**Face-following phone stand for desks: product brief**

**Who and why**
- People who film lessons, calls and recipes alone need a battery-powered stand that turns their phone to keep their face in the picture.
- The buyer is an accessory brand selling through electronics chains. Its range is reviewed yearly, and sagging or wobbling phones are what customers return.

**Use**
- Works with any phone: no app, no link to the phone.
- Follows one person, seated or standing, 1 to 3 m away from a 750 mm desk.
- Follows round and round without limit, at 35°/s or more.
- Phone upright or sideways, and tilting through at least 180°. Every set position holds.
- Indoors, dry, 5 to 35 °C.

**Phones**
- 65 to 95 mm wide, up to 10 mm thick, up to 300 g.

**Size and mass**
- Folded: within a 105 mm circle and 155 mm high.
- In use: middle of the phone at least 150 mm above the desk.
- 260 g at most, without phone.

**Strength and stability**
- With a 300 g phone at full height, stands on a 10° slope in any pose.
- 30 N from a hand across the opened phone holder leaves no bend.

**Power**
- 5 hours of following on one charge.
- Charges through USB-C, 5 V, 1 A; plug bodies up to 12.35 x 6.5 mm must fit.

**Must mate with**
- Tripods: 1/4-20 UNC, at least 6 mm of thread.
- Small lamps and microphones: ISO 518 accessory shoe, 18.6 mm wide, 12.5 mm between the lips, 2.1 mm under them.

**Making**
- 100,000 a year.
- We are a plastics moulder with an electronics assembly line.
- Our moulds have side slides, but no unscrewing or collapsing cores.
- Assembly is by hand with power screwdrivers.

# The design

**What the brief asks of the joints**

- Tilt: a 300 g phone (3 N) with its middle about 25 mm in front of the hinge gives 0.075 N m. With the holder's own weight it is 0.08 N m.
- Turning: the worst pose has the phone tilted right over, 51 mm behind the pan axis. For a 165 mm long phone, 0.3 × 0.165²/12 + 0.3 × 0.051² = 0.0015 kg m². Reaching 42°/s in 0.1 s takes 0.0015 × 7.3 = 11 mN m.
- Tipping: with phone, the centre of gravity is about 126 mm up.
- Seeing: a standing face at 1.7 m, seen from 0.81 m height and 1 m away, is 42° above level.

**Following without end, without twisting a wire**

1. The whole body turns, with camera, cell, boards and motor inside. Turning only the phone holder over a fixed body would put slip rings between cell and camera, or leave a fixed camera blind behind. Here no wire crosses the joint.
2. The motor is a bought 24BYJ48 geared stepper, 64:1, rated 30 mN m at 42°/s against the 11 that the phone needs. It sits shaft down in the body and drives itself round a fixed hub.
3. Two 6802 bearings carry weight and tilting moment. The phone gives 3 N × 51 mm, with holder and arm nearly 0.2 N m; over 5 mm between their centres that is up to 40 N on each. The motor's shaft could carry the body alone, but the phone's moment would then load its gears. So the shaft keys loosely into the hub, with 0.1 mm play on the flats and 0.4 mm on the round, and carries only torque.
4. The hub is acetal. Its journal (15.06 mm) and the cup's seat (23.94 mm) are cut after moulding, because the bearings need a 0.06 mm grip. A circlip holds the hub. The chassis's collar keeps the outer rings in and clears the circlip's lugs by 0.35 mm.

**Low in the box, high in use**

5. A fixed holder at 150 mm would top out at 150 + 19 = 169 mm, over the folded limit. So an arm slides 53 mm on a spine at the body's back. A key 10.6 mm long in a 63.6 mm slot ends the travel.
6. An M4 knob draws the arm's ribs onto two V flanks, which removes side play. A hand torque of 0.2 N m gives 0.2/(0.2 × 0.004) = 250 N. At a friction of 0.2 that holds about 50 N against 3.5 N of phone, holder and arm.

**Tilt and roll that don't sag**

7. Only the pan is driven. The same motor on the tilt would peak at 40 mN m, half of the 80 it must hold. A friction hinge needs no power.
8. Five disc springs press the hinge with 120 N. Four faces at about 2.5 mm mean radius and 0.2 friction give 4 × 0.2 × 120 × 2.5 = 240 N mm, three times the load. The springs are squeezed 0.55 mm in all, so wear costs little force.
9. Roll turns on a spigot under a 36 N wave washer. The disc touches only at its rim: 36 × 0.2 × 13 = 94 N mm. A phone gripped 10 mm off centre asks 30.

**Gripping 65 to 95 mm**

10. Both jaws move, 25.5 mm each, giving 47.4 to 98.4 mm between the pads. With one moving jaw, the middle of a 95 mm phone would lie 15 mm further out than that of a 65 mm one.
11. Each jaw has two springs of 0.24 N/mm with 4.2 mm preload. On a 65 mm phone that is 2 × 0.24 × (8.8 + 4.2) = 6.2 N, and at full opening 14 N. Rubber pads at 0.5 friction on both edges hold 6.2 N against 3 N.
12. Fingers pull about 20 mm in front of the rods, which could jam them. Long rod heads reach into the opposite jaw when shut and leave 20.1 mm guided when open, so jamming needs a friction of about 0.5. Greased steel stays far below that.
13. The rods are 2.2 mm hardened steel. 30 N across the middle of an open jaw puts up to 18 N on one rod, 30.5 mm out: 549/1.05 = 520 MPa, under the 900 MPa yield of class 10.9, to which they must be tempered.
14. Each jaw's end carries an ISO 518 shoe.

**Finding the face**

15. The stand has its own 2 MP camera and vision processor. Its 105° lens, read corner to corner, sees 38° above its axis, short of the 42° needed. The lens pod therefore tilts 16° up and 10° down against a foam pad.
16. One 1.2 Ah lithium cell feeds everything. Following takes 0.24 A, so 1.2/0.24 = 5 h.

**Standing still on a desk**

17. The base is 95 mm across, with nine feet at the rim that support it out to 44 mm. Upright, the centre of gravity lies 3 mm off the axis: 41/126, about 18° of slope. Tilted right over it lies 32 mm off: 12/126, only 5°. A 105 mm base would bring about 8°, still short, so I keep the smaller one, but before release it must get feet that swing out and support it to 60 mm from the axis all round (32 + 126 × tan 10° = 54 mm, and a tenth more because the masses are estimates). Their weight has to come out of the 30 g still free. Still to be worked out are their number, how they fold in under the base past its screw and ribs, and what locks them when out. Six of them, for instance, must reach 60/cos 30° = 69 mm from the axis.
18. A 1/4-20 thumb screw holds the base in a brass nut in the hub, and the same nut takes a tripod. Two pegs key the base, so tightening puts no torque through the gears.

**How the pieces are made**

- Housings, arm, jaws and base: ABS, injection moulded. Slides form the spine, the windows and the shoes.
- Light ring: polycarbonate. Trim ring: plated ABS.
- Threads: brass or steel inserts, or tapping screws in cored bosses, since the moulds can't unscrew.
- Knob nut's hole: drilled after moulding, because it leans with the arm.
- Rods, knob stud and base screw: cold headed. Tripod nut: turned. Roll washer: stamped.
- Feet, grip pads, foam and the hinge's cap: die cut. Jaw springs: coiled from music wire.
- Bought: motor, bearings, circlip, cell, camera, plugs, disc springs, wave washer, standard screws and nuts.

**Order of assembly**

1. Press the bearings into the cup, push in the hub from below, fit the circlip, glue on the trim ring.
2. Fit motor, cell and main board to the chassis, and plug in cell and motor.
3. Build the top face down: cap, button, light ring, board.
4. Heat-set the knob nut in the shell. Mount lens pod, keeper and bezel, and lead the camera's flex up through the deck's hatch.
5. Screw in the chassis from below, then the cup, with the driver passing through the turntable's holes.
6. Plug in flex and top lead through the hatch, and snap in the top.
7. Screw the clamp's housing to the swivel disc under the wave washer, close it with its cover, slide in springs and rods, and press on the jaws, which preloads the springs.
8. Pin the clamp to the arm and set the friction at the open end of the hinge. Fit arm, knob and base.

Hinge friction and base can be serviced from outside. Changing the cell means taking the body apart.

**Check against the brief**

The model doesn't yet include the changes needed before release. Above all, it still has the base without swing-out feet.

- No app or link: met.
- Endless following at 35°/s: met for speed on the cell, 42°/s. The motor pauses at 55 °C; whether a steady spin in a 35 °C room stays cooler has to be worked out. The USB-C port turns with the body, so a charging cable would wind up.
- Seated or standing, 1 to 3 m: the angle is met on paper (38 + 16 = 54°); recognition at 3 m to be tested.
- Upright, sideways, 180° of tilt: met, 200°, with the arm raised. A phone 165 mm long must be gripped about 7 mm below its middle to clear the body's top when upright; tilted right over, it meets the knob a few degrees past 180°.
- Positions hold: met by calculation for height, tilt and roll, still open for the pan (see below); friction after wear and in the cold to be tested.
- Indoor use: met for dry rooms; the pan gap has no seal. How warm the cell gets inside at 35 °C is still to be calculated.
- Phone width: met, 65 to 95 mm. With one edge on its pad, a 95 mm phone has 49.2 + 47 = 96.2 mm to swing in past the second hook. Tilted and 10 mm thick, it takes √(95² + 10²) = 95.5 mm at most, which leaves 0.7 mm for moulding tolerances. Jaws that open only 25 mm each would give it 95.2 mm, too little.
- Phone thickness 10 mm: met, 11 mm at the pads.
- Folded size: met, 95 of 105 mm and 138 of 155 mm.
- Phone height: met, 171 mm against 150.
- Mass: met as drawn, about 230 of 260 g, without swing-out feet or a larger cell.
- 10° slope: met upright (18°), **missed** once the phone is tilted back beyond about 90°, down to 5° right over behind the raised arm. Until the base is changed as in point 17, those poses are for light phones or a tripod.
- 30 N on the open holder: the rods stand it at the jaw's middle. On its corner, the sum of point 13 gives 43 N and 1250 MPa, so they must be thicker unless the jaw is shown to share the load between them; that push and the jaws' moulded bores are to be tested.
- 5 hours: not shown. Point 16 has no reserve for cold or ageing, and counts on the motor running a quarter of the time. It needs a larger cell or less current; to be tested.
- USB-C: met, opening 13.2 x 7.6 mm for a 12.35 x 6.5 mm plug; the charger takes 0.3 A of the 1 A.
- Tripod thread: met, 7 mm against 6. On a tripod with a fixed stud, a 4 mm pin must lock the hub while it is screwed on.
- Accessory shoe: met, two, 18.6 mm wide, 12.5 mm between the lips and 2.1 mm under them.
- 100,000 a year: the processes suit it; not costed. Besides power screwdrivers, assembly takes presses and a heat-setting tool.

Still open, since customers return phones that wobble or sag: the loose shaft key leaves about 1.4° of free play each way in the pan. The camera corrects only the aim, so a friction ring between hub and cup must steady it. With the phone sideways, its weight sinks it up to 3 mm on the jaw springs; the buyer must be asked whether that may stay.

design.py (build123d, millimetres) builds the pieces and their assembly, and ends with product, the parts list, where each made piece names the folder of its shop programs. Its other words: bodies: what moves as one, the first standing still; joins: how the copies of a body hold; joints: a tree, each at 0 in the pose drawn; after: joints that move first; holds_by: the pair that keeps a setting, or hand, or load; flexible: thin and springy; stops: copies that meet at the end of a range; followers: pushed along until they touch; springs: their two ends; cables: drawn only; order: each copy with the way it comes from, and how far; show: about six seconds of the product at work; comes_out: pulls right out; yearly: how many are made in a year; spec: the ratings, loads, sizes and flows of such a product; drives: what moves each axis; tools: tool points with their payload. Part 1 of 2:

FILE: design.py
"""Face-tracking phone gimbal: a panning body with its own camera, a sliding arm and a sprung phone clamp."""
from functools import cache
from math import cos, radians, sin, tan

from build123d import *


# ---- Moulding and screws
WALL = 2
DRAFT = 1
RIB_DRAFT = 0.6
RIB = 1.2
SCREW_D, BOARD_SCREW, SHORT_SCREW, LONG_SCREW = 2, 5, 6, 8  # tapping screws; the board's end inside the wall above the cell
PILOT_D, CLEAR_D, HEAD_ROOM_D, BOSS_D = 1.6, 2.4, 4.2, 4.2
THICK_SCREW_D, THICK_PILOT_D, THICK_BOSS_D, ROLL_SCREW, MOTOR_SCREW = 2.9, 2.3, 5.8, 6.5, 8
SPIGOT_PLAY = 0.15

# ---- Base
BASE_R, BASE_UNDER, BASE_RIM, BASE_TOP = 47.5, 0.5, 3, 9.3
BASE_FLAT_R, BASE_CROWN, BASE_WALL = 20.5, (35, 7.6), 2.8
OPENINGS, OPENING_R, OPENING_W, OPENING_SPAN, OPENING_TURN, OPENING_EDGE = 3, 29.6, 10.4, 84, -58, 0.5
FEET, FOOT_R, FOOT_D = 9, 43.8, 6  # at the very rim, against tipping
TRIPOD_D, TRIPOD_PITCH = 6.35, 1.27  # 1/4-20 UNC tripod thread, ISO 1222
BASE_SCREW_Z, BASE_SCREW_L, BASE_SCREW_PLAIN, THUMB_D, THUMB_H, THUMB_EDGE, COIN_W, COIN_DEEP = 5.2, 10.5, 2, 14, 3.2, 0.4, 2, 1.6
PEGS, PEG_D, PEG_H = 2, 4.6, 1.6

# ---- Pan joint
TABLE_R, TABLE_T = 20.2, 2
NUT_D, NUT_H, NUT_EDGE, NUT_FLANGE_D, NUT_FLANGE_H = 9.5, 7, 0.2, 11.5, 1.2
BEARINGS, BEARING_BORE, BEARING_D, BEARING_W, BEARING_Z = 2, 15, 24, 5, 13.2  # a pair of 6802 takes the mast's tilting moment
BEARING_GRIP = 0.06  # journal and seat are turned after moulding
BEARING_TOP, JOURNAL_R, SEAT_R = BEARING_Z + BEARINGS * BEARING_W, (BEARING_BORE + BEARING_GRIP) / 2, (BEARING_D - BEARING_GRIP) / 2
CLIP_GROOVE_D, CLIP_GROOVE_W, CLIP_T, CLIP_LUG = 14.3, 1.1, 1, 3.6  # DIN 471 for a 15 shaft
CLIP_Z, CLIP_REACH = BEARING_TOP + 0.1, CLIP_GROOVE_D / 2 + CLIP_LUG
COLLAR_IN_R = CLIP_REACH + 0.35  # the chassis's collar turns clear of the circlip's lugs
HUB_TOP, HUB_LEAD, HUB_NOSE_R, SHOULDER_R, SOCKET_FLOOR, SOCKET_TOP = 26, 0.5, 7.45, 8.75, 18, 24
SOCKET_FLAT_PLAY, SOCKET_ROUND_PLAY = 0.1, 0.4  # the motor's shaft floats, and carries only torque
MOTOR_D, MOTOR_H, MOTOR_OFFSET, MOTOR_EARS, EAR_T, EAR_HOLE_D = 24, 19, 7, 31, 0.8, 3.2  # 24BYJ48
MOTOR_PILOT_D, MOTOR_PILOT_H, SHAFT_D, SHAFT_AF, SHAFT_L, FLAT_L = 9, 1.5, 5, 3, 10, 6
MOTOR_SCREWS = [(s * MOTOR_EARS / 2, MOTOR_OFFSET) for s in (1, -1)]

# ---- Cup, trim ring, shell
BODY_R, CUP_TOP, SEAM_Z = 29, 23, 24
SEAM_GAP = 0.3  # over the trim ring, so that cup and shell always seat on the chassis
CUP_OUTSIDE = [(20.7, 10.2), (24.5, 12.3), (27.2, 15.9), (28.5, 19.5), (BODY_R, CUP_TOP)]
CUP_INSIDE = [(BODY_R - WALL - 0.1, 20.8), (25.5, 17), (23.3, 14.4), (21, 13.7)]
CUP_FLOOR, CUP_SCREWS, CUP_SCREW_R = 11.7, 4, 16.5
CUP_BOSS_TOP, COLLAR_Z, SEAT_TOP, SEAT_LIP_R = 18.2, BEARING_TOP + 0.1, BEARING_TOP + 1.8, SEAT_R - 1.3
# The bearings' seat: lead-in, room for the chassis's collar, fit and shoulder
SEAT = [(SEAT_R + 0.5, SEAT_TOP), (SEAT_R + 0.1, SEAT_TOP - 0.4), (SEAT_R + 0.1, BEARING_TOP + 0.3), (SEAT_R, BEARING_TOP), (SEAT_R, BEARING_Z),
        (SEAT_LIP_R, BEARING_Z)]
SLANT, TOP_R, TOP_Y, TOP_Z = 16, 24.6, -0.5, 91.7
# Sections of the shell: height and y of the centre, slant, radius
SHELL_ROWS = [(SEAM_Z, 0, 0, BODY_R), (31, 0, 1.3, 28.85), (38, 0, 2.7, 28.7), (45, 0, 4.2, 28.5), (52, 0, 5.8, 28.3), (59, 0, 7.5, 28.05),
              (65, 0, 9.1, 27.8), (71, 0, 10.8, 27.55), (76, 0, 12.3, 27.3), (80, -0.1, 13.6, 27.05), (83.5, -0.2, 14.7, 26.7),
              (86.5, -0.25, 15.4, 26.3), (88.7, -0.3, 15.8, 25.85), (90.4, -0.4, SLANT, 25.3), (TOP_Z, TOP_Y, SLANT, TOP_R)]
DECK_DEPTH, RECESS_R = 6, 23
HATCH, HATCH_Y = (24, 11, 1.5), -3  # in the deck, over the sockets of the flex and of the top board's lead
PORT_Z, PORT_L, PORT_W = 41, 13.2, 7.6  # room for a USB-C plug's body, 12.35 x 6.5

# ---- Chassis, cell, main board
FLOOR_TOP, FLOOR_R, TOWER_TOP, TOWER_D = 28.5, 26.4, 68, 6.6
TOWERS = [(s * x, y) for x, y in ((16.6, -12.4), (14.3, 14.8)) for s in (1, -1)]
BACK_Y, BACK_T, BACK_TOP = -11.4, 1.8, 80.5
CELL_W, CELL_T, CELL_L = 25, 10, 45
TAPE, TAPE_T = (18, 30, 2), 0.5
BOARD_Y, BOARD_Z, BOARD_T = -7.4, 55, 1.2
BOARD_W, BOARD_LOW, BOARD_HIGH, BOARD_TAB = 44, -25, 26, 24.6
BOARD_HOLES = [(s * 8.2, 22.5) for s in (1, -1)]
GUIDE_X, PORT_Y = 16.6, BOARD_Y + BOARD_T + 1.6
SOCKET_H, PLUG_H, PLUG_PITCH, PLUG_GRIP = 4.2, 5.7, 1.25, 0.04  # JST GH
CELL_PLUG, MOTOR_PLUG, TOP_PLUG = (16.5, 11), (-15.9, -4), (-15.7, 20)
FLEX_SOCKET, PORT_MOUTH = (0, 14.6), 25.4
CHARGE_LAMP_Z, CHARGE_LAMP_Y, CHARGE_LAMP_D = 32.2, BOARD_Y + BOARD_T + 0.5, 1.5

# ---- Top: ring light, cap, button
RING_R, RING_H, CAP_R, CAP_T = 24.4, 1.1, 20.5, 1.8
RING_IN_R, RING_FOOT_R, RING_FOOT_ANGLES, CAP_SCREW_X = 17, 19.9, (60, 120, 240, 300), 9
SNAP_X, SNAP_Y, SNAP_W, SNAP_T, SNAP_BARB = 19.1, -1.4, 5, 1.1, 0.7  # the cap's two hooks
TOP_BOARD_R, TOP_BOARD_T, TOP_BOARD_Z, LAMPS, LAMP_R = 21, 1, 0.3 - DECK_DEPTH, 6, 18.2
LEAD_Y, LEAD_PITCH = 0.5, 2.7
BUTTON_Y, BUTTON_D, BUTTON_SUNK, BUTTON_TRAVEL, BUTTON_PLAY, SWITCH_H = 9, 10, 0.2, 0.25, 0.3, 1.5
GATE_FLAT = 0.45

# ---- Lens pod and bezel
POD_Y, POD_Z, POD_R, POD_W, POD_WALL = 15.4, 64, 10, 13, 1.5
PIN_D, PIN_END, CHEEK_X, CHEEK_T = 3.2, 8.4, 6.9, 1.6
NOSE_D, NOSE_END, LENS_UP, LENS_DOWN = 11, 13.2, 16, 10
CAMERA_W, CAMERA_BACK, CAMERA_SEAT, LENS_D, LENS_END = 8.5, 2.7, 6.7, 7.5, 12.2
POD_SCREW_Y, POD_TONGUE_Y = -6.7, 4.5
KEEPER_SCREWS = [(s * 11.3, -8.9) for s in (1, -1)]
FRICTION_PAD, FRICTION_T, FRICTION_SQUEEZE = (11, 6, 1), 3, 1
KEEPER_FLOOR = FRICTION_SQUEEZE - POD_R - FRICTION_T
KEEPER_SIDE = [(-11.5, 0), (-11.4, -WALL), (-4.5, KEEPER_FLOOR - CHEEK_T), (3.8, KEEPER_FLOOR - CHEEK_T), (4.6, 0)]
WINDOW_W, WINDOW_L, WINDOW_UP, BEZEL_RIM, BEZEL_T, BEZEL_BACK = 15, 22, 0.6, 2.8, 1.2, POD_R + 0.35

# ---- Arm and knob (X across, Y along the arm from the hinge, Z forward)
LEAN, HINGE_Y, HINGE_Z, LIFT = 3.5, -29.7, 119.4, 53
ARM_W, ARM_BACK, BARREL_R, ARM_EDGE = 22.8, -2.5, 4, 0.6
KNOB_Y, ARM_END_Y = -34.2, -87.8
RECESS_W, LEDGE_W, LEDGE_Z = 17.4, 14.8, 0.9
SLOT_W, KEY_L, KEY_H, KEY_CORNER = 8.6, 10.6, 1.6, 2.2
DISH_Y, DISH_L, DISH_W, DISH_RIM = -15, 17.4, 11.9, 0.7
LUG_X, LUG_W, LUG_PLAY, KNUCKLE_CUT = 3.55, 4, 0.2, 4.7
SPINE_W, RAIL_W, INNER_RAIL_X, SPINE_STEPS, SPINE_STEP = 21, 1.8, 5.2, (1.9, 2.9), 0.3
SPINE_HOLE_Y, SPINE_HOLE_D, SPINE_HOLE_DEEP = -89.6, 2.4, 2.4
GUIDE_H, GUIDE_W, GUIDE_FROM, GUIDE_TO, FLANK, SEAT_GAP = 1.4, 2.2, -27, -95.5, 30, 0.15  # the knob draws the arm onto two V flanks
KNOB_D, BAR_W, BAR_H, BAR_CORNER = 16.6, 3.1, 6.5, 3
KNOB_THREAD, KNOB_PITCH, KNOB_STUD_L, KNOB_HEAD_AF, KNOB_HEAD_H = 4, 0.7, 8, 6, 1.5
KNOB_STUD_Z, KNOB_STUD_PLAIN = 0.5, 1
INSERT_D, INSERT_L = 5, 5
HINGE_CAP_D, HINGE_CAP_T = 6.3, 0.5
HINGE_D, HINGE_PITCH, HINGE_L, HINGE_NUT_AF, HINGE_NUT_H, HINGE_WASHER_D, HINGE_WASHER_T = 2.5, 0.45, 18, 5, 3.5, 6, 0.5
# Five disc springs in series, squeezed 0.55 in all, press with 120 N: 0.2 N m of friction, against 0.08 from a phone
DISCS, DISC_BORE, DISC_T, DISC_FREE, DISC_FITTED = 5, 3.2, 0.3, 0.45, 0.34
LUG_FACE = LUG_X + (LUG_W - LUG_PLAY) / 2
HINGE_HEAD_X = LUG_FACE + HINGE_WASHER_T + DISCS * DISC_FITTED

# ---- Swivel and clamp (X along the jaws, Y up, Z forward from the hinge)
CLAMP_LEAN = 2
DISC_BACK, DISC_FRONT, DISC_BACK_R, DISC_FRONT_R = 6, 8.3, 14, 14.8
CHEVRONS, CHEVRON_IN, CHEVRON_OUT, CHEVRON_SWEEP, CHEVRON_W, CHEVRON_DEEP = 60, 9.7, 13.5, 1.5, 0.4, 0.2
ROLL_D, ROLL_AF, ROLL_SEAT, WAVE_GAP, ROLL_WASHER_D, ROLL_WASHER_T = 6.2, 4.2, 11, 0.6, 12, 1
WAVE_T, WAVE_PRESS = 0.3, 0.2
ROLL_KEY_PLAY = 0.1
CLAMP_L, CLAMP_H, CLAMP_ARC_R, CLAMP_CORNER = 62.5, 38, 350, 9.5
CROWN_R, CROWN_Z, SEAM_X, CLAMP_FACE = 135, 7.4, 20.1, 19
END_WALL, BED_Y, BED_GAP, COVER_SCREW_X = 1.8, 5.8, 1.3, 12.5
GRIP_X, HOOK_X, HOOK_FROM, HOOK_TO, HORN_END = 24, 21.5, 30.5, 34.5, 36
SCOOP_Z, SCOOP_W, SCOOP_MOUTH = 31.5, 22, 26
SHOE_X, SHOE_W, SHOE_GAP, SHOE_UNDER, LIP_FROM = 27.2, 18.6, 12.5, 2.1, 15  # cold shoe, ISO 518
SHOE_STOP, SHOE_RIB_W, SHOE_RIB_L, SHOE_NIP = 30, 0.6, 9, 1.9  # under the lips: the foot's stop, and ribs that wedge it
ROD_Z, ROD_YS, ROD_D = 13.6, (-9.2, 13.8), 2.2
JAW_TRAVEL, ROD_TIP, PAD_SUNK = 25.5, 26.5, 0.7  # opens to 98.4 between the pads, so that a 95 phone swings in past a hook
# The rods' long heads reach into the other jaw, so that 20 of each rod stays guided at full opening; heads and shanks run in PTFE grease
ROD_HEAD_D, ROD_HEAD_H, ROD_HEAD_X, ROD_STOP_D, ROD_GRIP = 4.3, 8.5, -17, 3, 0.03  # the tip is knurled
SPRING_D, SPRING_WIRE, SPRING_COILS, SPRING_FREE = 4.3, 0.4, 18, 39.5
JAW_FACE = [(HOOK_X, HORN_END), (HOOK_X, HOOK_TO), (GRIP_X, HOOK_FROM), (GRIP_X, CLAMP_FACE + 0.1), (SEAM_X, CLAMP_FACE - 0.2)]
BACK_PAD, JAW_PAD, JAW_PAD_Z, PAD_T = (35, 31, 3), (10, 30, 1.5), 25, 1  # die-cut from adhesive rubber sheet
COVER_BOSS_Z = ROD_Z + 1.6
CLAMP_IN_X = SEAM_X - END_WALL
HEAD_POCKET_X = ROD_HEAD_H - ROD_HEAD_X + 0.2
SPRING_L = CLAMP_IN_X - ROD_HEAD_X
ROD_STOP, ROD_L = SPRING_L - JAW_TRAVEL, ROD_TIP - ROD_HEAD_X
ROD_PROFILE = [(0, -ROD_HEAD_H), (ROD_HEAD_D / 2 - 0.3, -ROD_HEAD_H), (ROD_HEAD_D / 2, 0.3 - ROD_HEAD_H), (ROD_HEAD_D / 2, 0), (ROD_STOP_D / 2, 0),
               (ROD_STOP_D / 2, ROD_STOP), (ROD_D / 2, ROD_STOP), (ROD_D / 2, ROD_L - 0.3), (ROD_D / 2 - 0.3, ROD_L), (0, ROD_L)]

# ---- Frames
UP = (Align.CENTER, Align.CENTER, Align.MIN)
DOWN = (Align.CENTER, Align.CENTER, Align.MAX)
FORWARD = Location(Plane((0, 0, 0), x_dir=(-1, 0, 0), z_dir=(0, 1, 0)))
AT_ARM = Pos(0, HINGE_Y, HINGE_Z) * Rot(-LEAN, 0, 0) * FORWARD
AT_CLAMP = Pos(0, HINGE_Y, HINGE_Z) * Rot(-CLAMP_LEAN, 0, 0) * FORWARD
AT_KNOB = AT_ARM * Pos(0, KNOB_Y, LEDGE_Z) * Rot(0, 180, 0)
AT_KNOB_NUT = AT_KNOB * Pos(0, 0, LEDGE_Z - BARREL_R + KEY_H)
AT_TOP = Pos(0, TOP_Y, TOP_Z) * Rot(-SLANT, 0, 0)
AT_TOP_BOARD = AT_TOP * Pos(0, 0, TOP_BOARD_Z)
AT_POD = Pos(0, POD_Y, POD_Z) * FORWARD
AT_BOARD = Pos(0, BOARD_Y, BOARD_Z) * FORWARD
AT_LEAD_SOCKET = AT_BOARD * Pos(TOP_PLUG[0], TOP_PLUG[1] - SOCKET_H / 2, BOARD_T + SOCKET_H / 2) * Rot(-90, 0, 180)
AT_BACK = Pos(0, BACK_Y, BACK_TOP) * Rot(-RIB_DRAFT, 0, 0)


def lean(height, draft=DRAFT):
    return height * tan(radians(draft))


def drafted(d, tip, root, mode=Mode.ADD, draft=RIB_DRAFT):
    """A round boss or cored hole along z: d across at its tip, wider toward its root."""
    radii = (d / 2, d / 2 + lean(abs(root - tip), draft))
    with Locations((0, 0, min(tip, root))):
        Cone(*(radii if root > tip else radii[::-1]), abs(root - tip), align=UP, mode=mode)


def round_bar(d, z0, z1, mode=Mode.ADD):
    """A plain pin or hole along z."""
    with Locations((0, 0, min(z0, z1))):
        Cylinder(d / 2, abs(z1 - z0), align=UP, mode=mode)


def pilot_hole(mouth, floor):
    """The cored hole of a tapping screw along z, at its nominal size halfway down."""
    drafted(PILOT_D - lean(abs(floor - mouth), RIB_DRAFT), floor, mouth, Mode.SUBTRACT)


def turned(points):
    """A half section (radius, height) to revolve about z."""
    with BuildSketch(Plane.XZ) as section:
        Polygon(*points, align=None)
    return section.sketch


def deck_under(y):
    """Height of the underside of the shell's slanted deck."""
    return TOP_Z - (y - TOP_Y) * tan(radians(SLANT)) - (DECK_DEPTH + WALL) / cos(radians(SLANT))


# ================================================================ Base and pan joint
def make_base():
    under = BASE_TOP - BASE_WALL
    with BuildPart() as base:
        with BuildSketch(Plane.XZ):
            with BuildLine():
                Line((0, BASE_TOP), (BASE_FLAT_R, BASE_TOP))
                ThreePointArc((BASE_FLAT_R, BASE_TOP), BASE_CROWN, (BASE_R - 0.5, BASE_RIM + 0.6))
                Polyline((BASE_R - 0.5, BASE_RIM + 0.6), (BASE_R - 0.05, BASE_RIM), (BASE_R, BASE_UNDER + 0.4), (BASE_R - 0.4, BASE_UNDER),
                         (BASE_R - WALL, BASE_UNDER), (BASE_R - WALL - 0.1, BASE_UNDER + 1))
                ThreePointArc((BASE_R - WALL - 0.1, BASE_UNDER + 1), (BASE_CROWN[0], BASE_CROWN[1] - BASE_WALL), (BASE_FLAT_R, under))
                Polyline((BASE_FLAT_R, under), (0, under), (0, BASE_TOP))
            make_face()
        revolve(axis=Axis.Z)
        # Kidney openings
        with BuildSketch(Plane.XY.offset(BASE_TOP)):
            with PolarLocations(0, OPENINGS, OPENING_TURN):
                add(kidney())
        extrude(amount=-BASE_TOP, taper=2, mode=Mode.SUBTRACT)
        dome = max((face for face in base.faces() if face.normal_at().Z > 0), key=lambda face: face.area)
        fillet([edge for edge in dome.edges() if edge.geom_type == GeomType.BSPLINE], OPENING_EDGE)
        # Pegs key the base to the hub's holes: the screw is tightened against the base, and no torque goes through the motor's gears
        with PolarLocations(CUP_SCREW_R, PEGS):
            drafted(PEG_D - 2 * lean(PEG_H, 8), BASE_TOP + PEG_H, BASE_TOP, draft=8)
        # The screw's boss, a rib under each spoke and seats for the feet
        drafted(THUMB_D + 2, BASE_SCREW_Z, under + 1, draft=10)
        drafted(TRIPOD_D + 0.3, BASE_SCREW_Z, BASE_TOP, Mode.SUBTRACT)
        with BuildSketch(Plane.XY.offset(under + 0.3)):
            with PolarLocations(22.6, OPENINGS, OPENING_TURN + 180 / OPENINGS):
                Rectangle(30, 1.6)
        extrude(amount=-2.3, taper=DRAFT)
        with PolarLocations(FOOT_R, FEET, OPENING_TURN):
            drafted(FOOT_D + 0.3, BASE_UNDER, BASE_RIM + 0.5, draft=DRAFT)
            drafted(2.6, BASE_RIM - 0.6, BASE_UNDER, Mode.SUBTRACT, DRAFT)
    return base.part


def kidney():
    with BuildLine() as middle:
        CenterArc((0, 0), OPENING_R, -OPENING_SPAN / 2, OPENING_SPAN)
    with BuildSketch() as opening:
        SlotArc(middle.line.edge(), OPENING_W)
    return opening.sketch


def headed_stud(d, length, af, head):
    with BuildPart() as stud:
        with BuildSketch():
            RegularPolygon(af / 2, 6, major_radius=False)
        extrude(amount=-head)
        Cylinder(d / 2, length, align=UP)
        chamfer(stud.edges().sort_by(Axis.Z)[-1], d / 12)
    return stud.part


def make_base_screw():
    """Thumb screw with a knurled rim and a slot for a coin, as in a camera's plate"""
    with BuildPart() as screw:
        Cylinder(THUMB_D / 2, THUMB_H, align=DOWN)
        Cylinder(TRIPOD_D / 2, BASE_SCREW_L, align=UP)
        chamfer(screw.edges().sort_by(Axis.Z)[-1], TRIPOD_D / 12)
        chamfer(screw.edges().sort_by(Axis.Z)[0], THUMB_EDGE)
        with Locations((0, 0, -THUMB_H)):
            Box(THUMB_D + 1, COIN_W, COIN_DEEP, align=UP, mode=Mode.SUBTRACT)
    return screw.part


def make_foot():
    with BuildPart() as foot:
        Cylinder(FOOT_D / 2, BASE_UNDER, align=UP)
    return foot.part


def shaft_section(flat_play=0.0, round_play=0.0):
    with BuildSketch() as section:
        Circle((SHAFT_D + round_play) / 2)
        Rectangle(SHAFT_AF + flat_play, 2 * SHAFT_D, mode=Mode.INTERSECT)
    return section.sketch


def make_hub():
    """The fixed hub with its turntable."""
    groove, groove_top, table = CLIP_GROOVE_D / 2, CLIP_Z + CLIP_GROOVE_W, BASE_TOP + TABLE_T
    with BuildPart() as hub:
        revolve(turned([(0, BASE_TOP), (TABLE_R, BASE_TOP), (TABLE_R - 0.05, table), (SHOULDER_R + 0.05, table), (SHOULDER_R, BEARING_Z),
                        (JOURNAL_R, BEARING_Z), (JOURNAL_R, CLIP_Z), (groove, CLIP_Z), (groove, groove_top),
                        (HUB_NOSE_R, groove_top), (HUB_NOSE_R, HUB_TOP - HUB_LEAD), (HUB_NOSE_R - HUB_LEAD, HUB_TOP), (5.9, HUB_TOP),
                        (5.8, SOCKET_FLOOR + 0.3), (4.3, SOCKET_FLOOR + 0.3), (4.2, SOCKET_TOP), (0, SOCKET_TOP)]), Axis.Z)
        # The moulded-in nut, and room for a screw's tip above it
        with Locations((0, 0, BASE_TOP)):
            add(make_tripod_nut(), mode=Mode.SUBTRACT)
            round_bar(TRIPOD_D, 0, NUT_H + 0.5, Mode.SUBTRACT)
        # Socket for the motor's flatted shaft, with a lead-in
        fit = shaft_section(SOCKET_FLAT_PLAY, SOCKET_ROUND_PLAY)
        extrude(Pos(0, 0, SOCKET_FLOOR) * fit, SOCKET_TOP - SOCKET_FLOOR, mode=Mode.SUBTRACT)
        loft([Pos(0, 0, SOCKET_TOP - 0.5) * fit.face(), Pos(0, 0, SOCKET_TOP) * shaft_section(0.9, 1.2).face()], mode=Mode.SUBTRACT)
        # The driver reaches the cup's screws through these. They take the base's pegs, or a 4 mm pin that locks the hub to the cup while a tripod is screwed in
        with PolarLocations(CUP_SCREW_R, CUP_SCREWS):
            drafted(HEAD_ROOM_D + 0.6, BASE_TOP, table, Mode.SUBTRACT)
    return hub.part


@cache
def make_tripod_nut():
    """Its knurl takes the torque, its flange the pull of a tripod's screw"""
    r, flange, bore, step = NUT_D / 2, NUT_FLANGE_D / 2, TRIPOD_D / 2, NUT_H - NUT_FLANGE_H
    with BuildPart() as nut:
        revolve(turned([(bore, 0), (r, 0), (r, step), (flange, step), (flange, NUT_H - NUT_EDGE), (flange - NUT_EDGE, NUT_H), (bore, NUT_H)]), Axis.Z)
    return nut.part


def bearing_ring(inner, outer):
    with BuildPart() as ring:
        Cylinder(outer / 2, BEARING_W, align=UP)
        Hole(inner / 2)
        chamfer(ring.edges().filter_by(GeomType.CIRCLE), 0.2)
    return ring.part


def make_bearing_inner():
    return bearing_ring(BEARING_BORE, 17.9)


def make_bearing_outer():
    return bearing_ring(18.4, BEARING_D)


def make_circlip():
    with BuildPart() as clip:
        with BuildSketch():
            with Locations((0, -0.5)):
                Circle(8.85)
            with PolarLocations(CLIP_REACH - 1.7, 2, 75, 60):
                Circle(1.7)
                Circle(0.85, mode=Mode.SUBTRACT)
            Circle(CLIP_GROOVE_D / 2, mode=Mode.SUBTRACT)
            Rectangle(1.4, 12, align=(Align.CENTER, Align.MIN), mode=Mode.SUBTRACT)
        extrude(amount=CLIP_T)
    return clip.part


def make_pan_motor():
    """Geared stepper, face down on z = 0, its shaft on the z axis."""
    with BuildPart() as motor:
        with Locations((0, MOTOR_OFFSET)):
            Cylinder(MOTOR_D / 2, MOTOR_H, align=UP)
        fillet(motor.edges().sort_by(Axis.Z)[-1], 1)
        with BuildSketch():
            with Locations((0, MOTOR_OFFSET)):
                SlotCenterToCenter(MOTOR_EARS, 6)
            with Locations(*MOTOR_SCREWS):
                Circle(EAR_HOLE_D / 2, mode=Mode.SUBTRACT)
        extrude(amount=EAR_T)
        with Locations((0, MOTOR_OFFSET + MOTOR_D / 2, 2)):
            Box(13, 7, MOTOR_H - 4, align=UP)
        Cylinder(MOTOR_PILOT_D / 2, MOTOR_PILOT_H, align=DOWN)
        round_bar(SHAFT_D + 0.06, -MOTOR_PILOT_H, 4, Mode.SUBTRACT)
    return motor.part


def make_motor_shaft():
    with BuildPart() as shaft:
        round_bar(SHAFT_D, FLAT_L - SHAFT_L, 3.9)
        extrude(Pos(0, 0, -SHAFT_L) * shaft_section(), FLAT_L)
    return shaft.part


# ================================================================ Body
def make_cup():
    floor = CUP_FLOOR + WALL
    with BuildPart() as cup:
        with BuildSketch(Plane.XZ):
            with BuildLine():
                Spline(*CUP_OUTSIDE)
                Polyline(CUP_OUTSIDE[-1], (BODY_R - WALL, CUP_TOP), CUP_INSIDE[0])
                Spline(*CUP_INSIDE)
                # Floor and bearing seat
                Polyline(CUP_INSIDE[-1], (SEAT_R + 1.9, floor), (SEAT_R + 1.75, SEAT_TOP), *SEAT, (SEAT_LIP_R - 0.1, CUP_FLOOR),
                         (CUP_OUTSIDE[0][0] - 0.1, CUP_FLOOR), CUP_OUTSIDE[0])
            make_face()
        revolve(axis=Axis.Z)
        # Ribs and screw bosses
        with BuildSketch(Plane.XY.offset(floor - 0.3)):
            with PolarLocations(19, CUP_SCREWS, 45):
                Rectangle(12.4, RIB)
        extrude(amount=2.8, taper=DRAFT)
        with BuildSketch(Plane.XY.offset(floor - 0.3)):
            with PolarLocations(SEAT_R + 3.7, CUP_SCREWS, 45):
                Rectangle(6, RIB + 0.2)
        extrude(amount=BEARING_TOP - floor - 1, taper=RIB_DRAFT)
        with PolarLocations(CUP_SCREW_R, CUP_SCREWS):
            drafted(HEAD_ROOM_D + 2 * RIB, CUP_BOSS_TOP, floor - 0.3, draft=DRAFT)
            drafted(HEAD_ROOM_D, CUP_BOSS_TOP - WALL, CUP_FLOOR, Mode.SUBTRACT, DRAFT)
            round_bar(CLEAR_D, CUP_FLOOR, CUP_BOSS_TOP, Mode.SUBTRACT)
    return cup.part


def make_trim_ring():
    """The bright line at the seam, glued on the cup's rim; its sleeve centres the shell and backs the gap."""
    high, sleeve = SEAM_Z - CUP_TOP - SEAM_GAP, BODY_R - WALL - SPIGOT_PLAY
    with BuildPart() as ring:
        revolve(turned([(BODY_R, 0), (BODY_R, high), (sleeve, high), (sleeve - 0.05, 2.6), (sleeve - 0.35, 3), (sleeve - 1.15, 3),
                        (sleeve - 1.25, 0), (sleeve - 1.2, -2), (sleeve - 0.35, -2), (sleeve - 0.05, -1.6), (sleeve, 0)]), Axis.Z)
    return ring.part


@cache
def body_loft(offset=0.0):
    """The shell's outer shape, or one that lies by offset outside it."""
    with BuildPart() as body:
        for z, y, slant, r in SHELL_ROWS:
            with BuildSketch(Plane(Pos(0, y, z) * Rot(-slant, 0, -90))):
                Circle(r + offset)
        loft()
    return body.part


@cache
def lens_window(reach=50):
    with BuildPart() as window:
        with BuildSketch(Plane(AT_POD * Pos(0, WINDOW_UP, 6.5))):
            SlotOverall(WINDOW_L, WINDOW_W, rotation=90)
        extrude(amount=reach, taper=-DRAFT)
    return window.part


@cache
def port_window(reach=50):
    with BuildPart() as window:
        with BuildSketch(Plane((-23, PORT_Y, PORT_Z), x_dir=(0, 0, 1), z_dir=(-1, 0, 0))):
            RectangleRounded(PORT_L, PORT_W, 2.5)
        extrude(amount=reach, taper=-DRAFT)
    return window.part


@cache
def lamp_window(reach=50):
    with BuildPart() as window:
        with Locations(Pos(0, CHARGE_LAMP_Y, CHARGE_LAMP_Z) * Rot(0, -90, 0)):
            drafted(CHARGE_LAMP_D, BODY_R - 2 * WALL, BODY_R + reach, draft=DRAFT)
    return window.part


def flank_x(depth):
    """Half the width between the V flanks, at a depth in front of the arm's face."""
    return INNER_RAIL_X + lean(depth, FLANK)


@cache
def spine():
    """The rails that the arm slides on, and the key that runs in its slot."""
    seat, length, deep = Plane(AT_ARM).offset(BARREL_R + SEAT_GAP), 70, 7
    groove_in, groove_out = INNER_RAIL_X + RAIL_W / 2, SPINE_W / 2 - RAIL_W
    with BuildPart() as rails:
        for k, depth in enumerate((0, *SPINE_STEPS)):
            with BuildSketch(seat.offset(depth)):
                with Locations((0, KNOB_Y - length / 2)):
                    SlotCenterToCenter(length, SPINE_W + 2 * k * SPINE_STEP, rotation=90)
            extrude(amount=deep - depth, taper=-DRAFT)
        # Grooves for the arm's guide ribs, with the V flanks
        with BuildSketch(Plane(AT_ARM * Rot(90, 0, 0))):
            for s in (1, -1):
                Polygon((s * flank_x(0), BARREL_R), (s * groove_in, BARREL_R + (groove_in - flank_x(0)) / lean(1, FLANK)),
                        (s * (groove_in + 0.1), BARREL_R + deep + 1), (s * (groove_out - 0.15), BARREL_R + deep + 1), (s * groove_out, BARREL_R), align=None)
        extrude(amount=2 * length, mode=Mode.SUBTRACT)
        # Flutes behind the slot, and the small hole at their foot
        with BuildSketch(seat):
            with Locations(*[(s * INNER_RAIL_X / 2, KNOB_Y - 11) for s in (1, -1)]):
                RectangleRounded(INNER_RAIL_X - RAIL_W, 80, 1, align=(Align.CENTER, Align.MAX))
            with Locations((0, SPINE_HOLE_Y)):
                Circle(SPINE_HOLE_D / 2 + 1, mode=Mode.SUBTRACT)
        extrude(amount=deep, taper=DRAFT, mode=Mode.SUBTRACT)
        with Locations(seat.location * Pos(0, SPINE_HOLE_Y)):
            drafted(SPINE_HOLE_D, SPINE_HOLE_DEEP, -1, Mode.SUBTRACT, DRAFT)
        with BuildSketch(Plane(AT_ARM).offset(BARREL_R - KEY_H)):
            with Locations((0, KNOB_Y)):
                RectangleRounded(SLOT_W - 2 * SPIGOT_PLAY, KEY_L, KEY_CORNER)
        extrude(amount=KEY_H + 2 * SEAT_GAP)
        split(bisect_by=Plane.XY.offset(SEAM_Z))
    return rails.part


@cache
def shell_moulding():
    deck = Plane(AT_TOP).offset(-DECK_DEPTH)
    with BuildPart() as room:
        add(body_loft(-WALL))
        split(bisect_by=deck.offset(-WALL), keep=Keep.BOTTOM)
    with BuildPart() as recess:
        for z, less in ((TOP_Z + 1, 0), (TOP_Z - DECK_DEPTH / cos(radians(SLANT)), 0.15)):
            with BuildSketch(Plane(Pos(0, TOP_Y, z) * Rot(-SLANT, 0, 0))):
                Circle(RECESS_R - less)
        loft()
    with BuildPart() as shell:
        add(body_loft())
        add(spine())
        add(room.part, mode=Mode.SUBTRACT)
        # Bosses for the chassis hang from the deck
        for x, y in TOWERS:
            with Locations((x, y)):
                drafted(BOSS_D, TOWER_TOP, deck_under(y) + 1, draft=DRAFT)
                pilot_hole(TOWER_TOP, TOWER_TOP + LONG_SCREW)
        # Cheeks that carry the lens pod, and bosses for its keeper
        for x, y in KEEPER_SCREWS:
            side = x / abs(x)
            with BuildPart(mode=Mode.PRIVATE) as cheek:
                with BuildSketch(Plane.XY.offset(POD_Z)):
                    with Locations((side * (CHEEK_X + CHEEK_T / 2), POD_Y - 3)):
                        Rectangle(CHEEK_T, 15)
                    with Locations((side * (CHEEK_X + CHEEK_T + 0.5), POD_Y + y)):
                        Rectangle(2.4, RIB)
                extrude(amount=25, taper=-RIB_DRAFT)
                with Locations((x, POD_Y + y)):
                    drafted(BOSS_D, POD_Z, POD_Z + 25, draft=DRAFT)
                    pilot_hole(POD_Z, POD_Z + LONG_SCREW)
                split(bisect_by=deck.offset(-WALL / 2), keep=Keep.BOTTOM)
            add(cheek.part)
        with Locations((0, POD_Y, POD_Z)):
            Cylinder(PIN_D / 2 + 0.1, 2 * PIN_END + 2, rotation=(0, 90, 0), mode=Mode.SUBTRACT)
        # Hatch through which flex and lead are plugged with the chassis in place; its narrow ends clock the cap and catch its hooks
        ends = (AT_TOP * Pos(0, SNAP_Y, -DECK_DEPTH - WALL / 2)).position
        with BuildSketch(Plane.XY.offset(ends.Z)):
            with Locations((0, HATCH_Y)):
                RectangleRounded(*HATCH)
            with Locations((0, ends.Y)):
                Rectangle(2 * (SNAP_X + SPIGOT_PLAY), SNAP_W * cos(radians(SLANT)) + WALL * sin(radians(SLANT)) + 2 * SPIGOT_PLAY)
        extrude(amount=4, both=True, mode=Mode.SUBTRACT)
        add([recess.part, lens_window(), port_window(), lamp_window()], mode=Mode.SUBTRACT)
    return shell.part


def make_shell():
    with BuildPart() as shell:
        add(shell_moulding())
        # Hole for the knob's nut, drilled square to the arm; the nut is heat-set in it
        with Locations(AT_KNOB_NUT):
            round_bar(INSERT_D, 1, -INSERT_L - 1, Mode.SUBTRACT)
    return shell.part


def make_chassis():
    """Carries motor, cell and main board, and ties the cup to the shell"""
    under = FLOOR_TOP - WALL
    pilot = SEAT_R + 0.04
    with BuildPart() as chassis:
        drafted(2 * FLOOR_R, FLOOR_TOP, under, draft=DRAFT)
        round_bar(MOTOR_PILOT_D + 0.1, under, FLOOR_TOP, Mode.SUBTRACT)
        # Collar that centres the motor in the cup's seat and keeps the bearings in
        revolve(turned([(pilot - 0.3, COLLAR_Z), (pilot, COLLAR_Z + 0.3), (pilot + 0.04, under + 0.5), (COLLAR_IN_R - 0.05, under + 0.5),
                        (COLLAR_IN_R, COLLAR_Z)]), Axis.Z)
        with PolarLocations(CUP_SCREW_R, CUP_SCREWS):
            drafted(BOSS_D, CUP_BOSS_TOP, under + 0.5, draft=DRAFT)
            pilot_hole(CUP_BOSS_TOP, under)
        with Locations(*MOTOR_SCREWS):
            drafted(THICK_BOSS_D, FLOOR_TOP - MOTOR_SCREW, under + 0.5)
            drafted(THICK_PILOT_D - lean(MOTOR_SCREW, RIB_DRAFT), FLOOR_TOP - MOTOR_SCREW, FLOOR_TOP, Mode.SUBTRACT)
        # Back wall between cell and board
        with BuildSketch(Plane.XY.offset(BACK_TOP)):
            with Locations((0, BACK_Y + BACK_T / 2)):
                Rectangle(CELL_W + 2, BACK_T)
        extrude(amount=FLOOR_TOP - 0.5 - BACK_TOP, taper=-RIB_DRAFT)
        with Locations(*TOWERS):
            drafted(TOWER_D, TOWER_TOP, FLOOR_TOP - 0.5)
        # Kerb, guides and bosses of the board
        with Locations((0, (BACK_Y + BACK_T + BOARD_Y + BOARD_T) / 2, FLOOR_TOP)):
            Box(CELL_W - 3, BOARD_Y + BOARD_T - BACK_Y - BACK_T, BOARD_Z + BOARD_LOW - FLOOR_TOP - 0.1, align=UP)
        for y, depth, top in ((BOARD_Y - 1.45, 2.3, PORT_Z + 5), (BOARD_Y + BOARD_T + 1, 1.6, BOARD_Z + BOARD_LOW + 2)):
            with BuildSketch(Plane.XY.offset(top)):
                with Locations((GUIDE_X, y), (-GUIDE_X, y)):
                    Rectangle(RIB, depth)
            extrude(amount=FLOOR_TOP - 0.5 - top, taper=-RIB_DRAFT)
        with Locations(*[AT_BOARD * Pos(x, y) for x, y in BOARD_HOLES]):
            drafted(BOSS_D, 0, BACK_Y + BACK_T / 2 - BOARD_Y)
            round_bar(PILOT_D, 0, -BOARD_SCREW, Mode.SUBTRACT)
        # Kerbs behind the cell, either side of its middle
        with BuildSketch(Plane.XY.offset(FLOOR_TOP - 0.5)):
            with Locations((6, BACK_Y - CELL_T - 2.1), (-6, BACK_Y - CELL_T - 2.1)):
                Rectangle(6, 1.4)
        extrude(amount=6, taper=DRAFT)
        with Locations(*TOWERS):
            drafted(HEAD_ROOM_D, TOWER_TOP - WALL, under, Mode.SUBTRACT)
            round_bar(CLEAR_D, under, TOWER_TOP, Mode.SUBTRACT)
    return chassis.part


def make_cell():
    with BuildPart() as cell:
        with BuildSketch():
            RectangleRounded(CELL_W, CELL_T, 2.5, align=(Align.CENTER, Align.MAX))
        extrude(amount=CELL_L)
    return cell.part


def pad(length, width, corner, thick):
    with BuildPart() as cut:
        with BuildSketch():
            RectangleRounded(length, width, corner)
        extrude(amount=thick)
    return cut.part


def make_cell_tape():
    return pad(*TAPE, TAPE_T)


def make_main_board():
    port = PORT_Z - BOARD_Z
    with BuildPart() as board:
        with BuildSketch() as outline:
            Polygon((-BOARD_W / 2, BOARD_LOW), (BOARD_TAB, BOARD_LOW), (BOARD_TAB, port + 7), (BOARD_W / 2, port + 7),
                    (BOARD_W / 2, BOARD_HIGH), (-BOARD_W / 2, BOARD_HIGH), align=None)
            fillet(outline.vertices(), 1)
            with Locations(*BOARD_HOLES):
                Circle(1.1, mode=Mode.SUBTRACT)
        extrude(amount=BOARD_T)
    return board.part


def socket(ways):
    inside = (ways - 1) * PLUG_PITCH + 2.5
    with BuildPart() as header:
        Box(inside + 2, 4.2, SOCKET_H, align=UP)
        extrude(Pos(0, 0, 1) * plug_section(ways), SOCKET_H, mode=Mode.SUBTRACT)
    return header.part


def plug_section(ways, grip=0.0):
    with BuildSketch() as section:
        Rectangle((ways - 1) * PLUG_PITCH + 2.5 + grip, 2.4 + grip)
        with Locations((0, 1.3)):
            Rectangle(2, 0.6)
    return section.sketch


def plug(ways):
    with BuildPart() as housing:
        extrude(plug_section(ways, PLUG_GRIP), PLUG_H)
    return housing.part


def make_cell_socket():
    return socket(3)


def make_cell_plug():
    return plug(3)


def make_motor_socket():
    return socket(5)


def make_motor_plug():
    return plug(5)


def make_lead_socket():
    return socket(4)


def make_lead_plug():
    return plug(4)


# ================================================================ Top
def snap_notches(inner, outer):
    """Room for the cap's hooks, from inner to outer along x."""
    with BuildSketch() as notches:
        with Locations(*[(s * (inner + outer) / 2, SNAP_Y) for s in (1, -1)]):
            RectangleRounded(outer - inner, SNAP_W + 0.8, 0.5)
    return notches.sketch


def make_light_ring():
    spigot, ledge = RECESS_R - 0.35, RING_H - CAP_T
    with BuildPart() as ring:
        revolve(turned([(CAP_R + 0.15, RING_H), (RING_R - 0.4, RING_H), (RING_R, RING_H - 0.4), (RING_R, 0), (spigot, 0), (spigot, -0.8),
                        (spigot - 1, ledge - RIB), (RING_IN_R, ledge - RIB), (RING_IN_R, ledge), (CAP_R + 0.1, ledge)]), Axis.Z)
        # Notches for the hooks, and feet by which the top board keeps the ring on the cap
        extrude(snap_notches(RING_IN_R - 1, SNAP_X + SNAP_BARB + 0.2), -CAP_T - RIB, mode=Mode.SUBTRACT)
        with Locations(*[Rot(0, 0, angle) * Pos(RING_FOOT_R, 0) for angle in RING_FOOT_ANGLES]):
            drafted(RIB + 0.2, TOP_BOARD_Z + TOP_BOARD_T + 0.2, ledge - RIB / 2, draft=DRAFT)
    return ring.part


def make_top_cap():
    """Built up face down with button, ring and board, and snapped into the deck as one"""
    under, board, catch = RING_H - CAP_T, TOP_BOARD_Z + TOP_BOARD_T, -DECK_DEPTH - WALL
    with BuildPart() as cap:
        round_bar(2 * CAP_R, under, RING_H)
        chamfer(cap.edges().sort_by(Axis.Z)[-1], 0.3)
        with Locations((CAP_SCREW_X, 0), (-CAP_SCREW_X, 0)):
            drafted(BOSS_D, board, under + 0.2, draft=DRAFT)
            round_bar(PILOT_D, board, under + 0.7, Mode.SUBTRACT)
        with Locations((0, BUTTON_Y)):
            round_bar(BUTTON_D + 0.4, under, RING_H, Mode.SUBTRACT)
            drafted(BUTTON_D + 0.4, under + 0.3, under, Mode.SUBTRACT, 45)
        # Hooks: the slight slope of the barb's ledge takes up the play
        barb, back = SNAP_X + SNAP_BARB, SNAP_X - SNAP_T
        with BuildPart():
            with BuildSketch(Plane.XZ):
                for s in (1, -1):
                    Polygon(*[(s * x, z) for x, z in ((SNAP_X, under), (SNAP_X, catch), (barb, catch - 0.15), (barb, catch - 0.6), (SNAP_X - 0.1, catch - 1.9),
                                                      (back + 0.1, catch - 1.9), (back - 0.05, under))][::s], align=None)
            extrude(amount=SNAP_W, both=True)
            with BuildSketch(Plane.XY.offset(under)):
                with Locations((0, SNAP_Y)):
                    Rectangle(2 * CAP_R, SNAP_W + 2 * lean(under - catch, RIB_DRAFT))
            extrude(amount=2 * catch, taper=RIB_DRAFT, mode=Mode.INTERSECT)
        # The gate's stub stays inside the rim
        split(bisect_by=Plane.XZ.offset(CAP_R - GATE_FLAT), keep=Keep.BOTTOM)
    return cap.part


def make_button():
    """Rests on the switch, below the cap's face and with play under the cap, so that nothing presses it by chance"""
    r, top, under, tip = BUTTON_D / 2, RING_H - BUTTON_SUNK, RING_H - CAP_T - BUTTON_PLAY, TOP_BOARD_Z + TOP_BOARD_T + SWITCH_H
    with BuildPart() as button:
        revolve(turned([(0, top), (r - 0.3, top), (r, top - 0.3), (r, under), (r + 1.3, under), (r + 1.3, under - 1), (r - 1.4, under - 1),
                        (r - 1.5, top - 1.5), (1.1, top - 1.5), (1, tip), (0, tip)]), Axis.Z)
    return button.part


def make_top_board():
    with BuildPart() as board:
        with BuildSketch():
            Circle(TOP_BOARD_R)
            with Locations((CAP_SCREW_X, 0), (-CAP_SCREW_X, 0)):
                Circle(1.1, mode=Mode.SUBTRACT)
            add(snap_notches(SNAP_X - SNAP_T - 0.5, TOP_BOARD_R + 1), mode=Mode.SUBTRACT)
        extrude(amount=TOP_BOARD_T)
    return board.part


def make_mode_switch():
    with BuildPart() as switch:
        Box(5.2, 5.2, 0.8, align=UP)
        round_bar(2.1, 0.2, 0.8, Mode.SUBTRACT)
    return switch.part


def make_switch_stem():
    with BuildPart() as stem:
        round_bar(2, 0.2 + BUTTON_TRAVEL, SWITCH_H)
    return stem.part


# ================================================================ Lens pod
def half_barrel(side):
    """One half of the pod's drum with its half pins: side 1 is the front."""
    with BuildPart() as room:
        with BuildSketch():
            Rectangle(POD_W - 2 * POD_WALL, 3 * POD_R)
        extrude(amount=side * POD_R, taper=DRAFT)
        Cylinder(POD_R - POD_WALL, 2 * POD_W, rotation=(0, 90, 0), mode=Mode.INTERSECT)
    with BuildPart() as half:
        with BuildSketch():
            Rectangle(POD_W, 3 * POD_R)
        extrude(amount=side * (POD_R + 1), taper=DRAFT)
        Cylinder(POD_R, 2 * POD_W, rotation=(0, 90, 0), mode=Mode.INTERSECT)
        Cylinder(PIN_D / 2, 2 * PIN_END, rotation=(0, 90, 0))
        Cylinder(2.8, 2 * (CHEEK_X - 0.2), rotation=(0, 90, 0))
        split(bisect_by=Plane.XY, keep=Keep.TOP if side > 0 else Keep.BOTTOM)
        add(room.part, mode=Mode.SUBTRACT)
    return half.part


def pod_boss(d, side):
    with BuildPart() as boss:
        with Locations((0, POD_SCREW_Y)):
            drafted(d, 0, side * POD_R, draft=DRAFT)
        Cylinder(POD_R - 0.5, POD_W, rotation=(0, 90, 0), mode=Mode.INTERSECT)
    return boss.part


def make_pod_front():
    pocket = CAMERA_W + 0.2
    with BuildPart() as front:
        add(half_barrel(1))
        drafted(NOSE_D - 0.2, NOSE_END, CAMERA_SEAT, draft=DRAFT)
        chamfer(front.edges().group_by(Axis.Z)[-1], 0.4)
        # Nest for the camera, and the screw's boss
        with BuildSketch(Plane.XY.offset(CAMERA_BACK + 0.6)):
            Rectangle(POD_W - 2, pocket + 2)
        extrude(amount=CAMERA_SEAT - CAMERA_BACK + 0.6, taper=-DRAFT)
        add(pod_boss(BOSS_D, 1))
        with Locations((0, POD_SCREW_Y)):
            round_bar(PILOT_D, 0, 5.2, Mode.SUBTRACT)
        with BuildSketch(Plane.XY.offset(CAMERA_SEAT)):
            Rectangle(pocket, pocket)
        extrude(amount=-CAMERA_SEAT, taper=-DRAFT, mode=Mode.SUBTRACT)
        drafted(LENS_D + 0.2, LENS_END + 0.1, CAMERA_SEAT - 0.1, Mode.SUBTRACT, DRAFT)
        drafted(LENS_D - 1.3, LENS_END + 0.1, NOSE_END, Mode.SUBTRACT, 50)
    return front.part


def make_pod_back():
    tongue = POD_W / 2 - POD_WALL - 0.1 - RIB / 2
    with BuildPart() as back:
        add(half_barrel(-1))
        # Post that keeps the camera on its seat
        drafted(2.6, CAMERA_BACK - 0.1, -POD_R + 1, draft=DRAFT)
        add(pod_boss(HEAD_ROOM_D + 2, -1))
        # Ribs whose tongues set the front on the back
        with BuildPart():
            with BuildSketch():
                with Locations((tongue + 0.45, POD_TONGUE_Y), (-tongue - 0.45, POD_TONGUE_Y)):
                    Rectangle(RIB + 0.9, RIB)
            extrude(amount=-POD_R, taper=-DRAFT)
            Cylinder(POD_R - 0.5, POD_W, rotation=(0, 90, 0), mode=Mode.INTERSECT)
        with BuildSketch():
            with Locations((tongue, POD_TONGUE_Y), (-tongue, POD_TONGUE_Y)):
                Rectangle(RIB, RIB)
        extrude(amount=POD_WALL, taper=4)
        with Locations((0, POD_SCREW_Y)):
            drafted(HEAD_ROOM_D, -1.6, -POD_R, Mode.SUBTRACT, DRAFT)
            round_bar(CLEAR_D, 0, -POD_R, Mode.SUBTRACT)
        # Notch for the flex
        with BuildSketch():
            with Locations((0, POD_R)):
                Rectangle(7, 5.4)
        extrude(amount=-POD_R, taper=-DRAFT, mode=Mode.SUBTRACT)
    return back.part


def make_camera():
    with BuildPart() as camera:
        with Locations((0, 0, CAMERA_BACK)):
            Box(CAMERA_W, CAMERA_W, CAMERA_SEAT - CAMERA_BACK, align=UP)
        round_bar(LENS_D, CAMERA_SEAT, LENS_END)
        with Locations((0, 0, LENS_END - 3.5)):
            Sphere(4, arc_size1=55)
    return camera.part


def make_pod_keeper():
    """Closes the pod's bearings from below and carries the friction pad."""
    floor, low, outer = KEEPER_FLOOR, KEEPER_FLOOR - CHEEK_T, CHEEK_X + CHEEK_T
    with BuildPart() as keeper:
        with BuildSketch(Plane.XZ):
            Polygon((-outer, 0), (-outer + 0.2, low), (outer - 0.2, low), (outer, 0), (CHEEK_X, 0), (CHEEK_X - 0.2, floor),
                    (0.2 - CHEEK_X, floor), (-CHEEK_X, 0), align=None)
        extrude(amount=15, both=True)
        with BuildSketch(Plane.YZ):
            Polygon(*KEEPER_SIDE, align=None)
        extrude(amount=15, both=True, mode=Mode.INTERSECT)
        with BuildSketch():
            for x, y in KEEPER_SCREWS:
                with Locations((x, y)):
                    Circle(2.6)
                with Locations((x - 1.9 * x / abs(x), y)):
                    Rectangle(3.8, 5)
            with Locations(*KEEPER_SCREWS):
                Circle(CLEAR_D / 2, mode=Mode.SUBTRACT)
        extrude(amount=-1.6)
        Cylinder(PIN_D / 2 + 0.1, 2 * PIN_END + 2, rotation=(0, 90, 0), mode=Mode.SUBTRACT)
    return keeper.part


def make_friction_pad():
    return pad(*FRICTION_PAD, FRICTION_T)


@cache
def bezel_opening():
    """The room that the pod's nose sweeps; its ends are the stops."""
    r = NOSE_D / 2 + 0.2
    with BuildPart() as opening:
        for z in (7, 16):
            ends = [(z * tan(radians(a)) + s * r / cos(radians(a))) for a, s in ((LENS_UP - 1, 1), (1 - LENS_DOWN, -1))]
            with BuildSketch(Plane.XY.offset(z)):
                with Locations((0, sum(ends) / 2)):
                    SlotOverall(ends[0] - ends[1], 2 * r + lean(z - 7, 2), rotation=90)
        loft()
    return opening.part

def make_bezel():
    skin = AT_POD.inverse()
    with BuildPart() as spigot:
        with BuildSketch(Plane.XY.offset(BEZEL_BACK)):
            with Locations((0, WINDOW_UP)):
                SlotOverall(WINDOW_L - 0.1, WINDOW_W - 0.1, rotation=90)
        extrude(amount=6, taper=-DRAFT)
    with BuildPart() as bezel:
        with BuildSketch(Plane.XY.offset(6)):
            with Locations((0, WINDOW_UP)):
                SlotOverall(WINDOW_L + 2 * BEZEL_RIM, WINDOW_W + 2 * BEZEL_RIM, rotation=90)
        extrude(amount=10)
        add(skin * body_loft(0.04), mode=Mode.SUBTRACT)
        add(spigot.part)
        add(skin * body_loft(BEZEL_T), mode=Mode.INTERSECT)
        add(bezel_opening(), mode=Mode.SUBTRACT)
    return bezel.part


# ================================================================ Arm and knob
def arm_outline():
    with BuildSketch() as outline:
        with Locations((0, ARM_END_Y)):
            Circle(ARM_W / 2)
            Rectangle(ARM_W, 2 * BARREL_R - ARM_END_Y, align=(Align.CENTER, Align.MIN))
    return outline.sketch


@cache
def hinge_bore(side):
    """The cored hole from one end of the barrel. Springs and washer (+X, left open to set the friction) and nut (-X, under the cap) slide in the outer
    knuckles and bear on the lugs, which they squeeze onto the middle knuckle"""
    with BuildPart() as bore:
        with Locations(Rot(0, 90 * side, 0)):
            round_bar(HINGE_D + 0.15, 0, ARM_W / 2)
            if side > 0:
                round_bar(HINGE_WASHER_D + 0.15, LUG_FACE, 3 * ARM_W)
            else:
                round_bar(HINGE_CAP_D + 0.1, ARM_W / 2 - HINGE_CAP_T, 3 * ARM_W)
        if side < 0:
            with BuildSketch(Plane.ZY.offset(LUG_FACE)):
                RegularPolygon(HINGE_NUT_AF / 2 + 0.04, 6, major_radius=False, rotation=30)
            extrude(amount=ARM_W / 2 - LUG_FACE, taper=-RIB_DRAFT)
    return bore.part


def make_arm():
    end = ARM_END_Y - ARM_W
    with BuildPart() as arm:
        with BuildSketch(Plane.YZ) as side:
            Circle(BARREL_R)
            Polygon((0, BARREL_R), (end, BARREL_R), (end, ARM_BACK), (0, ARM_BACK), align=None)
            fillet([v for v in side.vertices() if -BARREL_R < v.X < -1 and abs(v.Y - ARM_BACK) < 0.01], 6)
        extrude(amount=ARM_W, both=True)
        with BuildPart(mode=Mode.INTERSECT):
            for way in (1, -1):
                extrude(arm_outline(), amount=way * (BARREL_R + 1), taper=RIB_DRAFT)
        chamfer([e for e in arm.edges() if e.center().Z < -0.5 and (abs(e.center().X) > ARM_W / 2 - 0.2 or e.center().Y < ARM_END_Y)
                 and e.bounding_box().max.Z < 0.01 and (e.bounding_box().max.Z < -1 or e.center().Y > -BARREL_R)], ARM_EDGE)
        # Recess for the knob, and the slot whose ends stop the lift
        for z, width in ((ARM_BACK, RECESS_W), (LEDGE_Z, LEDGE_W)):
            with BuildSketch(Plane.XY.offset(z)):
                with Locations((0, (KNOB_Y + ARM_END_Y) / 2)):
                    SlotCenterToCenter(KNOB_Y - ARM_END_Y, width, rotation=90)
        loft(mode=Mode.SUBTRACT)
        with BuildSketch(Plane.XY.offset(BARREL_R)):
            with Locations((0, KNOB_Y - LIFT / 2)):
                RectangleRounded(SLOT_W, LIFT + KEY_L, KEY_CORNER)
        extrude(amount=LEDGE_Z - BARREL_R - 0.5, taper=-RIB_DRAFT, mode=Mode.SUBTRACT)
        # Thumb dish
        with BuildSketch(Plane.XY.offset(ARM_BACK)):
            with Locations((0, DISH_Y)):
                SlotOverall(DISH_L, DISH_W, rotation=90)
        extrude(amount=1, taper=45, mode=Mode.SUBTRACT)
        with BuildSketch(Plane.XY.offset(ARM_BACK - 0.3)):
            with Locations((0, DISH_Y)):
                SlotOverall(DISH_L - 2 * DISH_RIM, DISH_W - 2 * DISH_RIM, rotation=90)
            split(bisect_by=Plane.YZ)
        revolve(axis=Axis((0, 0, ARM_BACK - 0.3), (0, 1, 0)), mode=Mode.SUBTRACT)
        # Knuckle gaps: their friction faces are parallel, and flare where the lugs come in
        with BuildPart(mode=Mode.SUBTRACT):
            with BuildSketch(Plane.XZ):
                with Locations((LUG_X, 0), (-LUG_X, 0)):
                    Rectangle(LUG_W, 3 * BARREL_R)
                with Locations((LUG_X, BARREL_R), (-LUG_X, BARREL_R)):
                    Trapezoid(LUG_W + 1.2, 1.2, 45, rotation=180)
            extrude(amount=2 * KNUCKLE_CUT, both=True)
            with BuildPart(mode=Mode.INTERSECT):
                with BuildSketch() as gaps:
                    Rectangle(ARM_W, 2 * KNUCKLE_CUT)
                for way in (1, -1):
                    extrude(gaps.sketch, amount=way * (BARREL_R + 1), taper=-RIB_DRAFT)
        # Coring round the dish, and ribs that run between the spine's rails
        with BuildSketch(Plane.XY.offset(BARREL_R)):
            with Locations((0, DISH_Y - DISH_L / 2 - 1.2)):
                RectangleRounded(9.4, 4, 1)
        extrude(amount=-WALL, taper=DRAFT, mode=Mode.SUBTRACT)
        with BuildSketch(Plane.XY.offset(BARREL_R)):
            with Locations((7.9, DISH_Y - 1), (-7.9, DISH_Y - 1)):
                RectangleRounded(3.2, 20, 1)
        extrude(amount=ARM_BACK + WALL - BARREL_R, taper=DRAFT, mode=Mode.SUBTRACT)
        with BuildSketch(Plane.XZ.offset(-GUIDE_FROM)):
            for s in (1, -1):
                Polygon(*[(s * x, BARREL_R + z) for x, z in ((flank_x(0), 0), (flank_x(0) + GUIDE_W, 0), (flank_x(0) + GUIDE_W - 0.1, GUIDE_H),
                                                             (flank_x(GUIDE_H), GUIDE_H))][::s], align=None)
        extrude(amount=GUIDE_FROM - GUIDE_TO)
        add([hinge_bore(1), hinge_bore(-1)], mode=Mode.SUBTRACT)
    return arm.part


def make_knob():
    """Stands on the arm's ledges at z = 0, grip upward."""
    top = LEDGE_Z - ARM_BACK
    with BuildPart() as knob:
        revolve(turned([(0, -0.8), (SLOT_W / 2 - 0.4, -0.8), (SLOT_W / 2 - 0.3, 0), (LEDGE_W / 2 - 0.3, 0), (KNOB_D / 2, top - 0.4),
                        (KNOB_D / 2 - 0.4, top), (0, top)]), Axis.Z)
        with BuildPart() as bar:
            with BuildSketch(Plane.XZ) as across:
                Polygon((-BAR_W / 2 - 0.15, top), (-BAR_W / 2, top + BAR_H), (BAR_W / 2, top + BAR_H), (BAR_W / 2 + 0.15, top),
                        (BAR_W, top), (BAR_W, top - 0.2), (-BAR_W, top - 0.2), (-BAR_W, top), align=None)
                fillet([v for v in across.vertices() if abs(v.Y - top) < 0.01 and abs(v.X) < BAR_W - 0.1], 1)
            extrude(amount=KNOB_D, both=True)
            with BuildSketch(Plane.XZ) as round_off:
                Polygon((0, top - 0.2), (KNOB_D / 2 - 0.42, top - 0.2), (KNOB_D / 2 - 0.55, top + BAR_H), (0, top + BAR_H), align=None)
                fillet(round_off.vertices().group_by(Axis.Y)[-1].sort_by(Axis.X)[-1], BAR_CORNER)
            revolve(axis=Axis.Z, mode=Mode.INTERSECT)
        with Locations(Pos(0, 0, KNOB_STUD_Z) * Rot(180, 0, 0)):
            add(make_knob_stud(), mode=Mode.SUBTRACT)
    return knob.part


@cache
def make_knob_stud():
    return headed_stud(KNOB_THREAD, KNOB_STUD_L, KNOB_HEAD_AF, KNOB_HEAD_H)


def make_knob_nut():
    with BuildPart() as nut:
        Cylinder(INSERT_D / 2, INSERT_L, align=DOWN)
        Hole(KNOB_THREAD / 2)
    return nut.part


def make_hinge_cap():
    with BuildPart() as cap:
        Cylinder(HINGE_CAP_D / 2, HINGE_CAP_T, align=UP)
    return cap.part
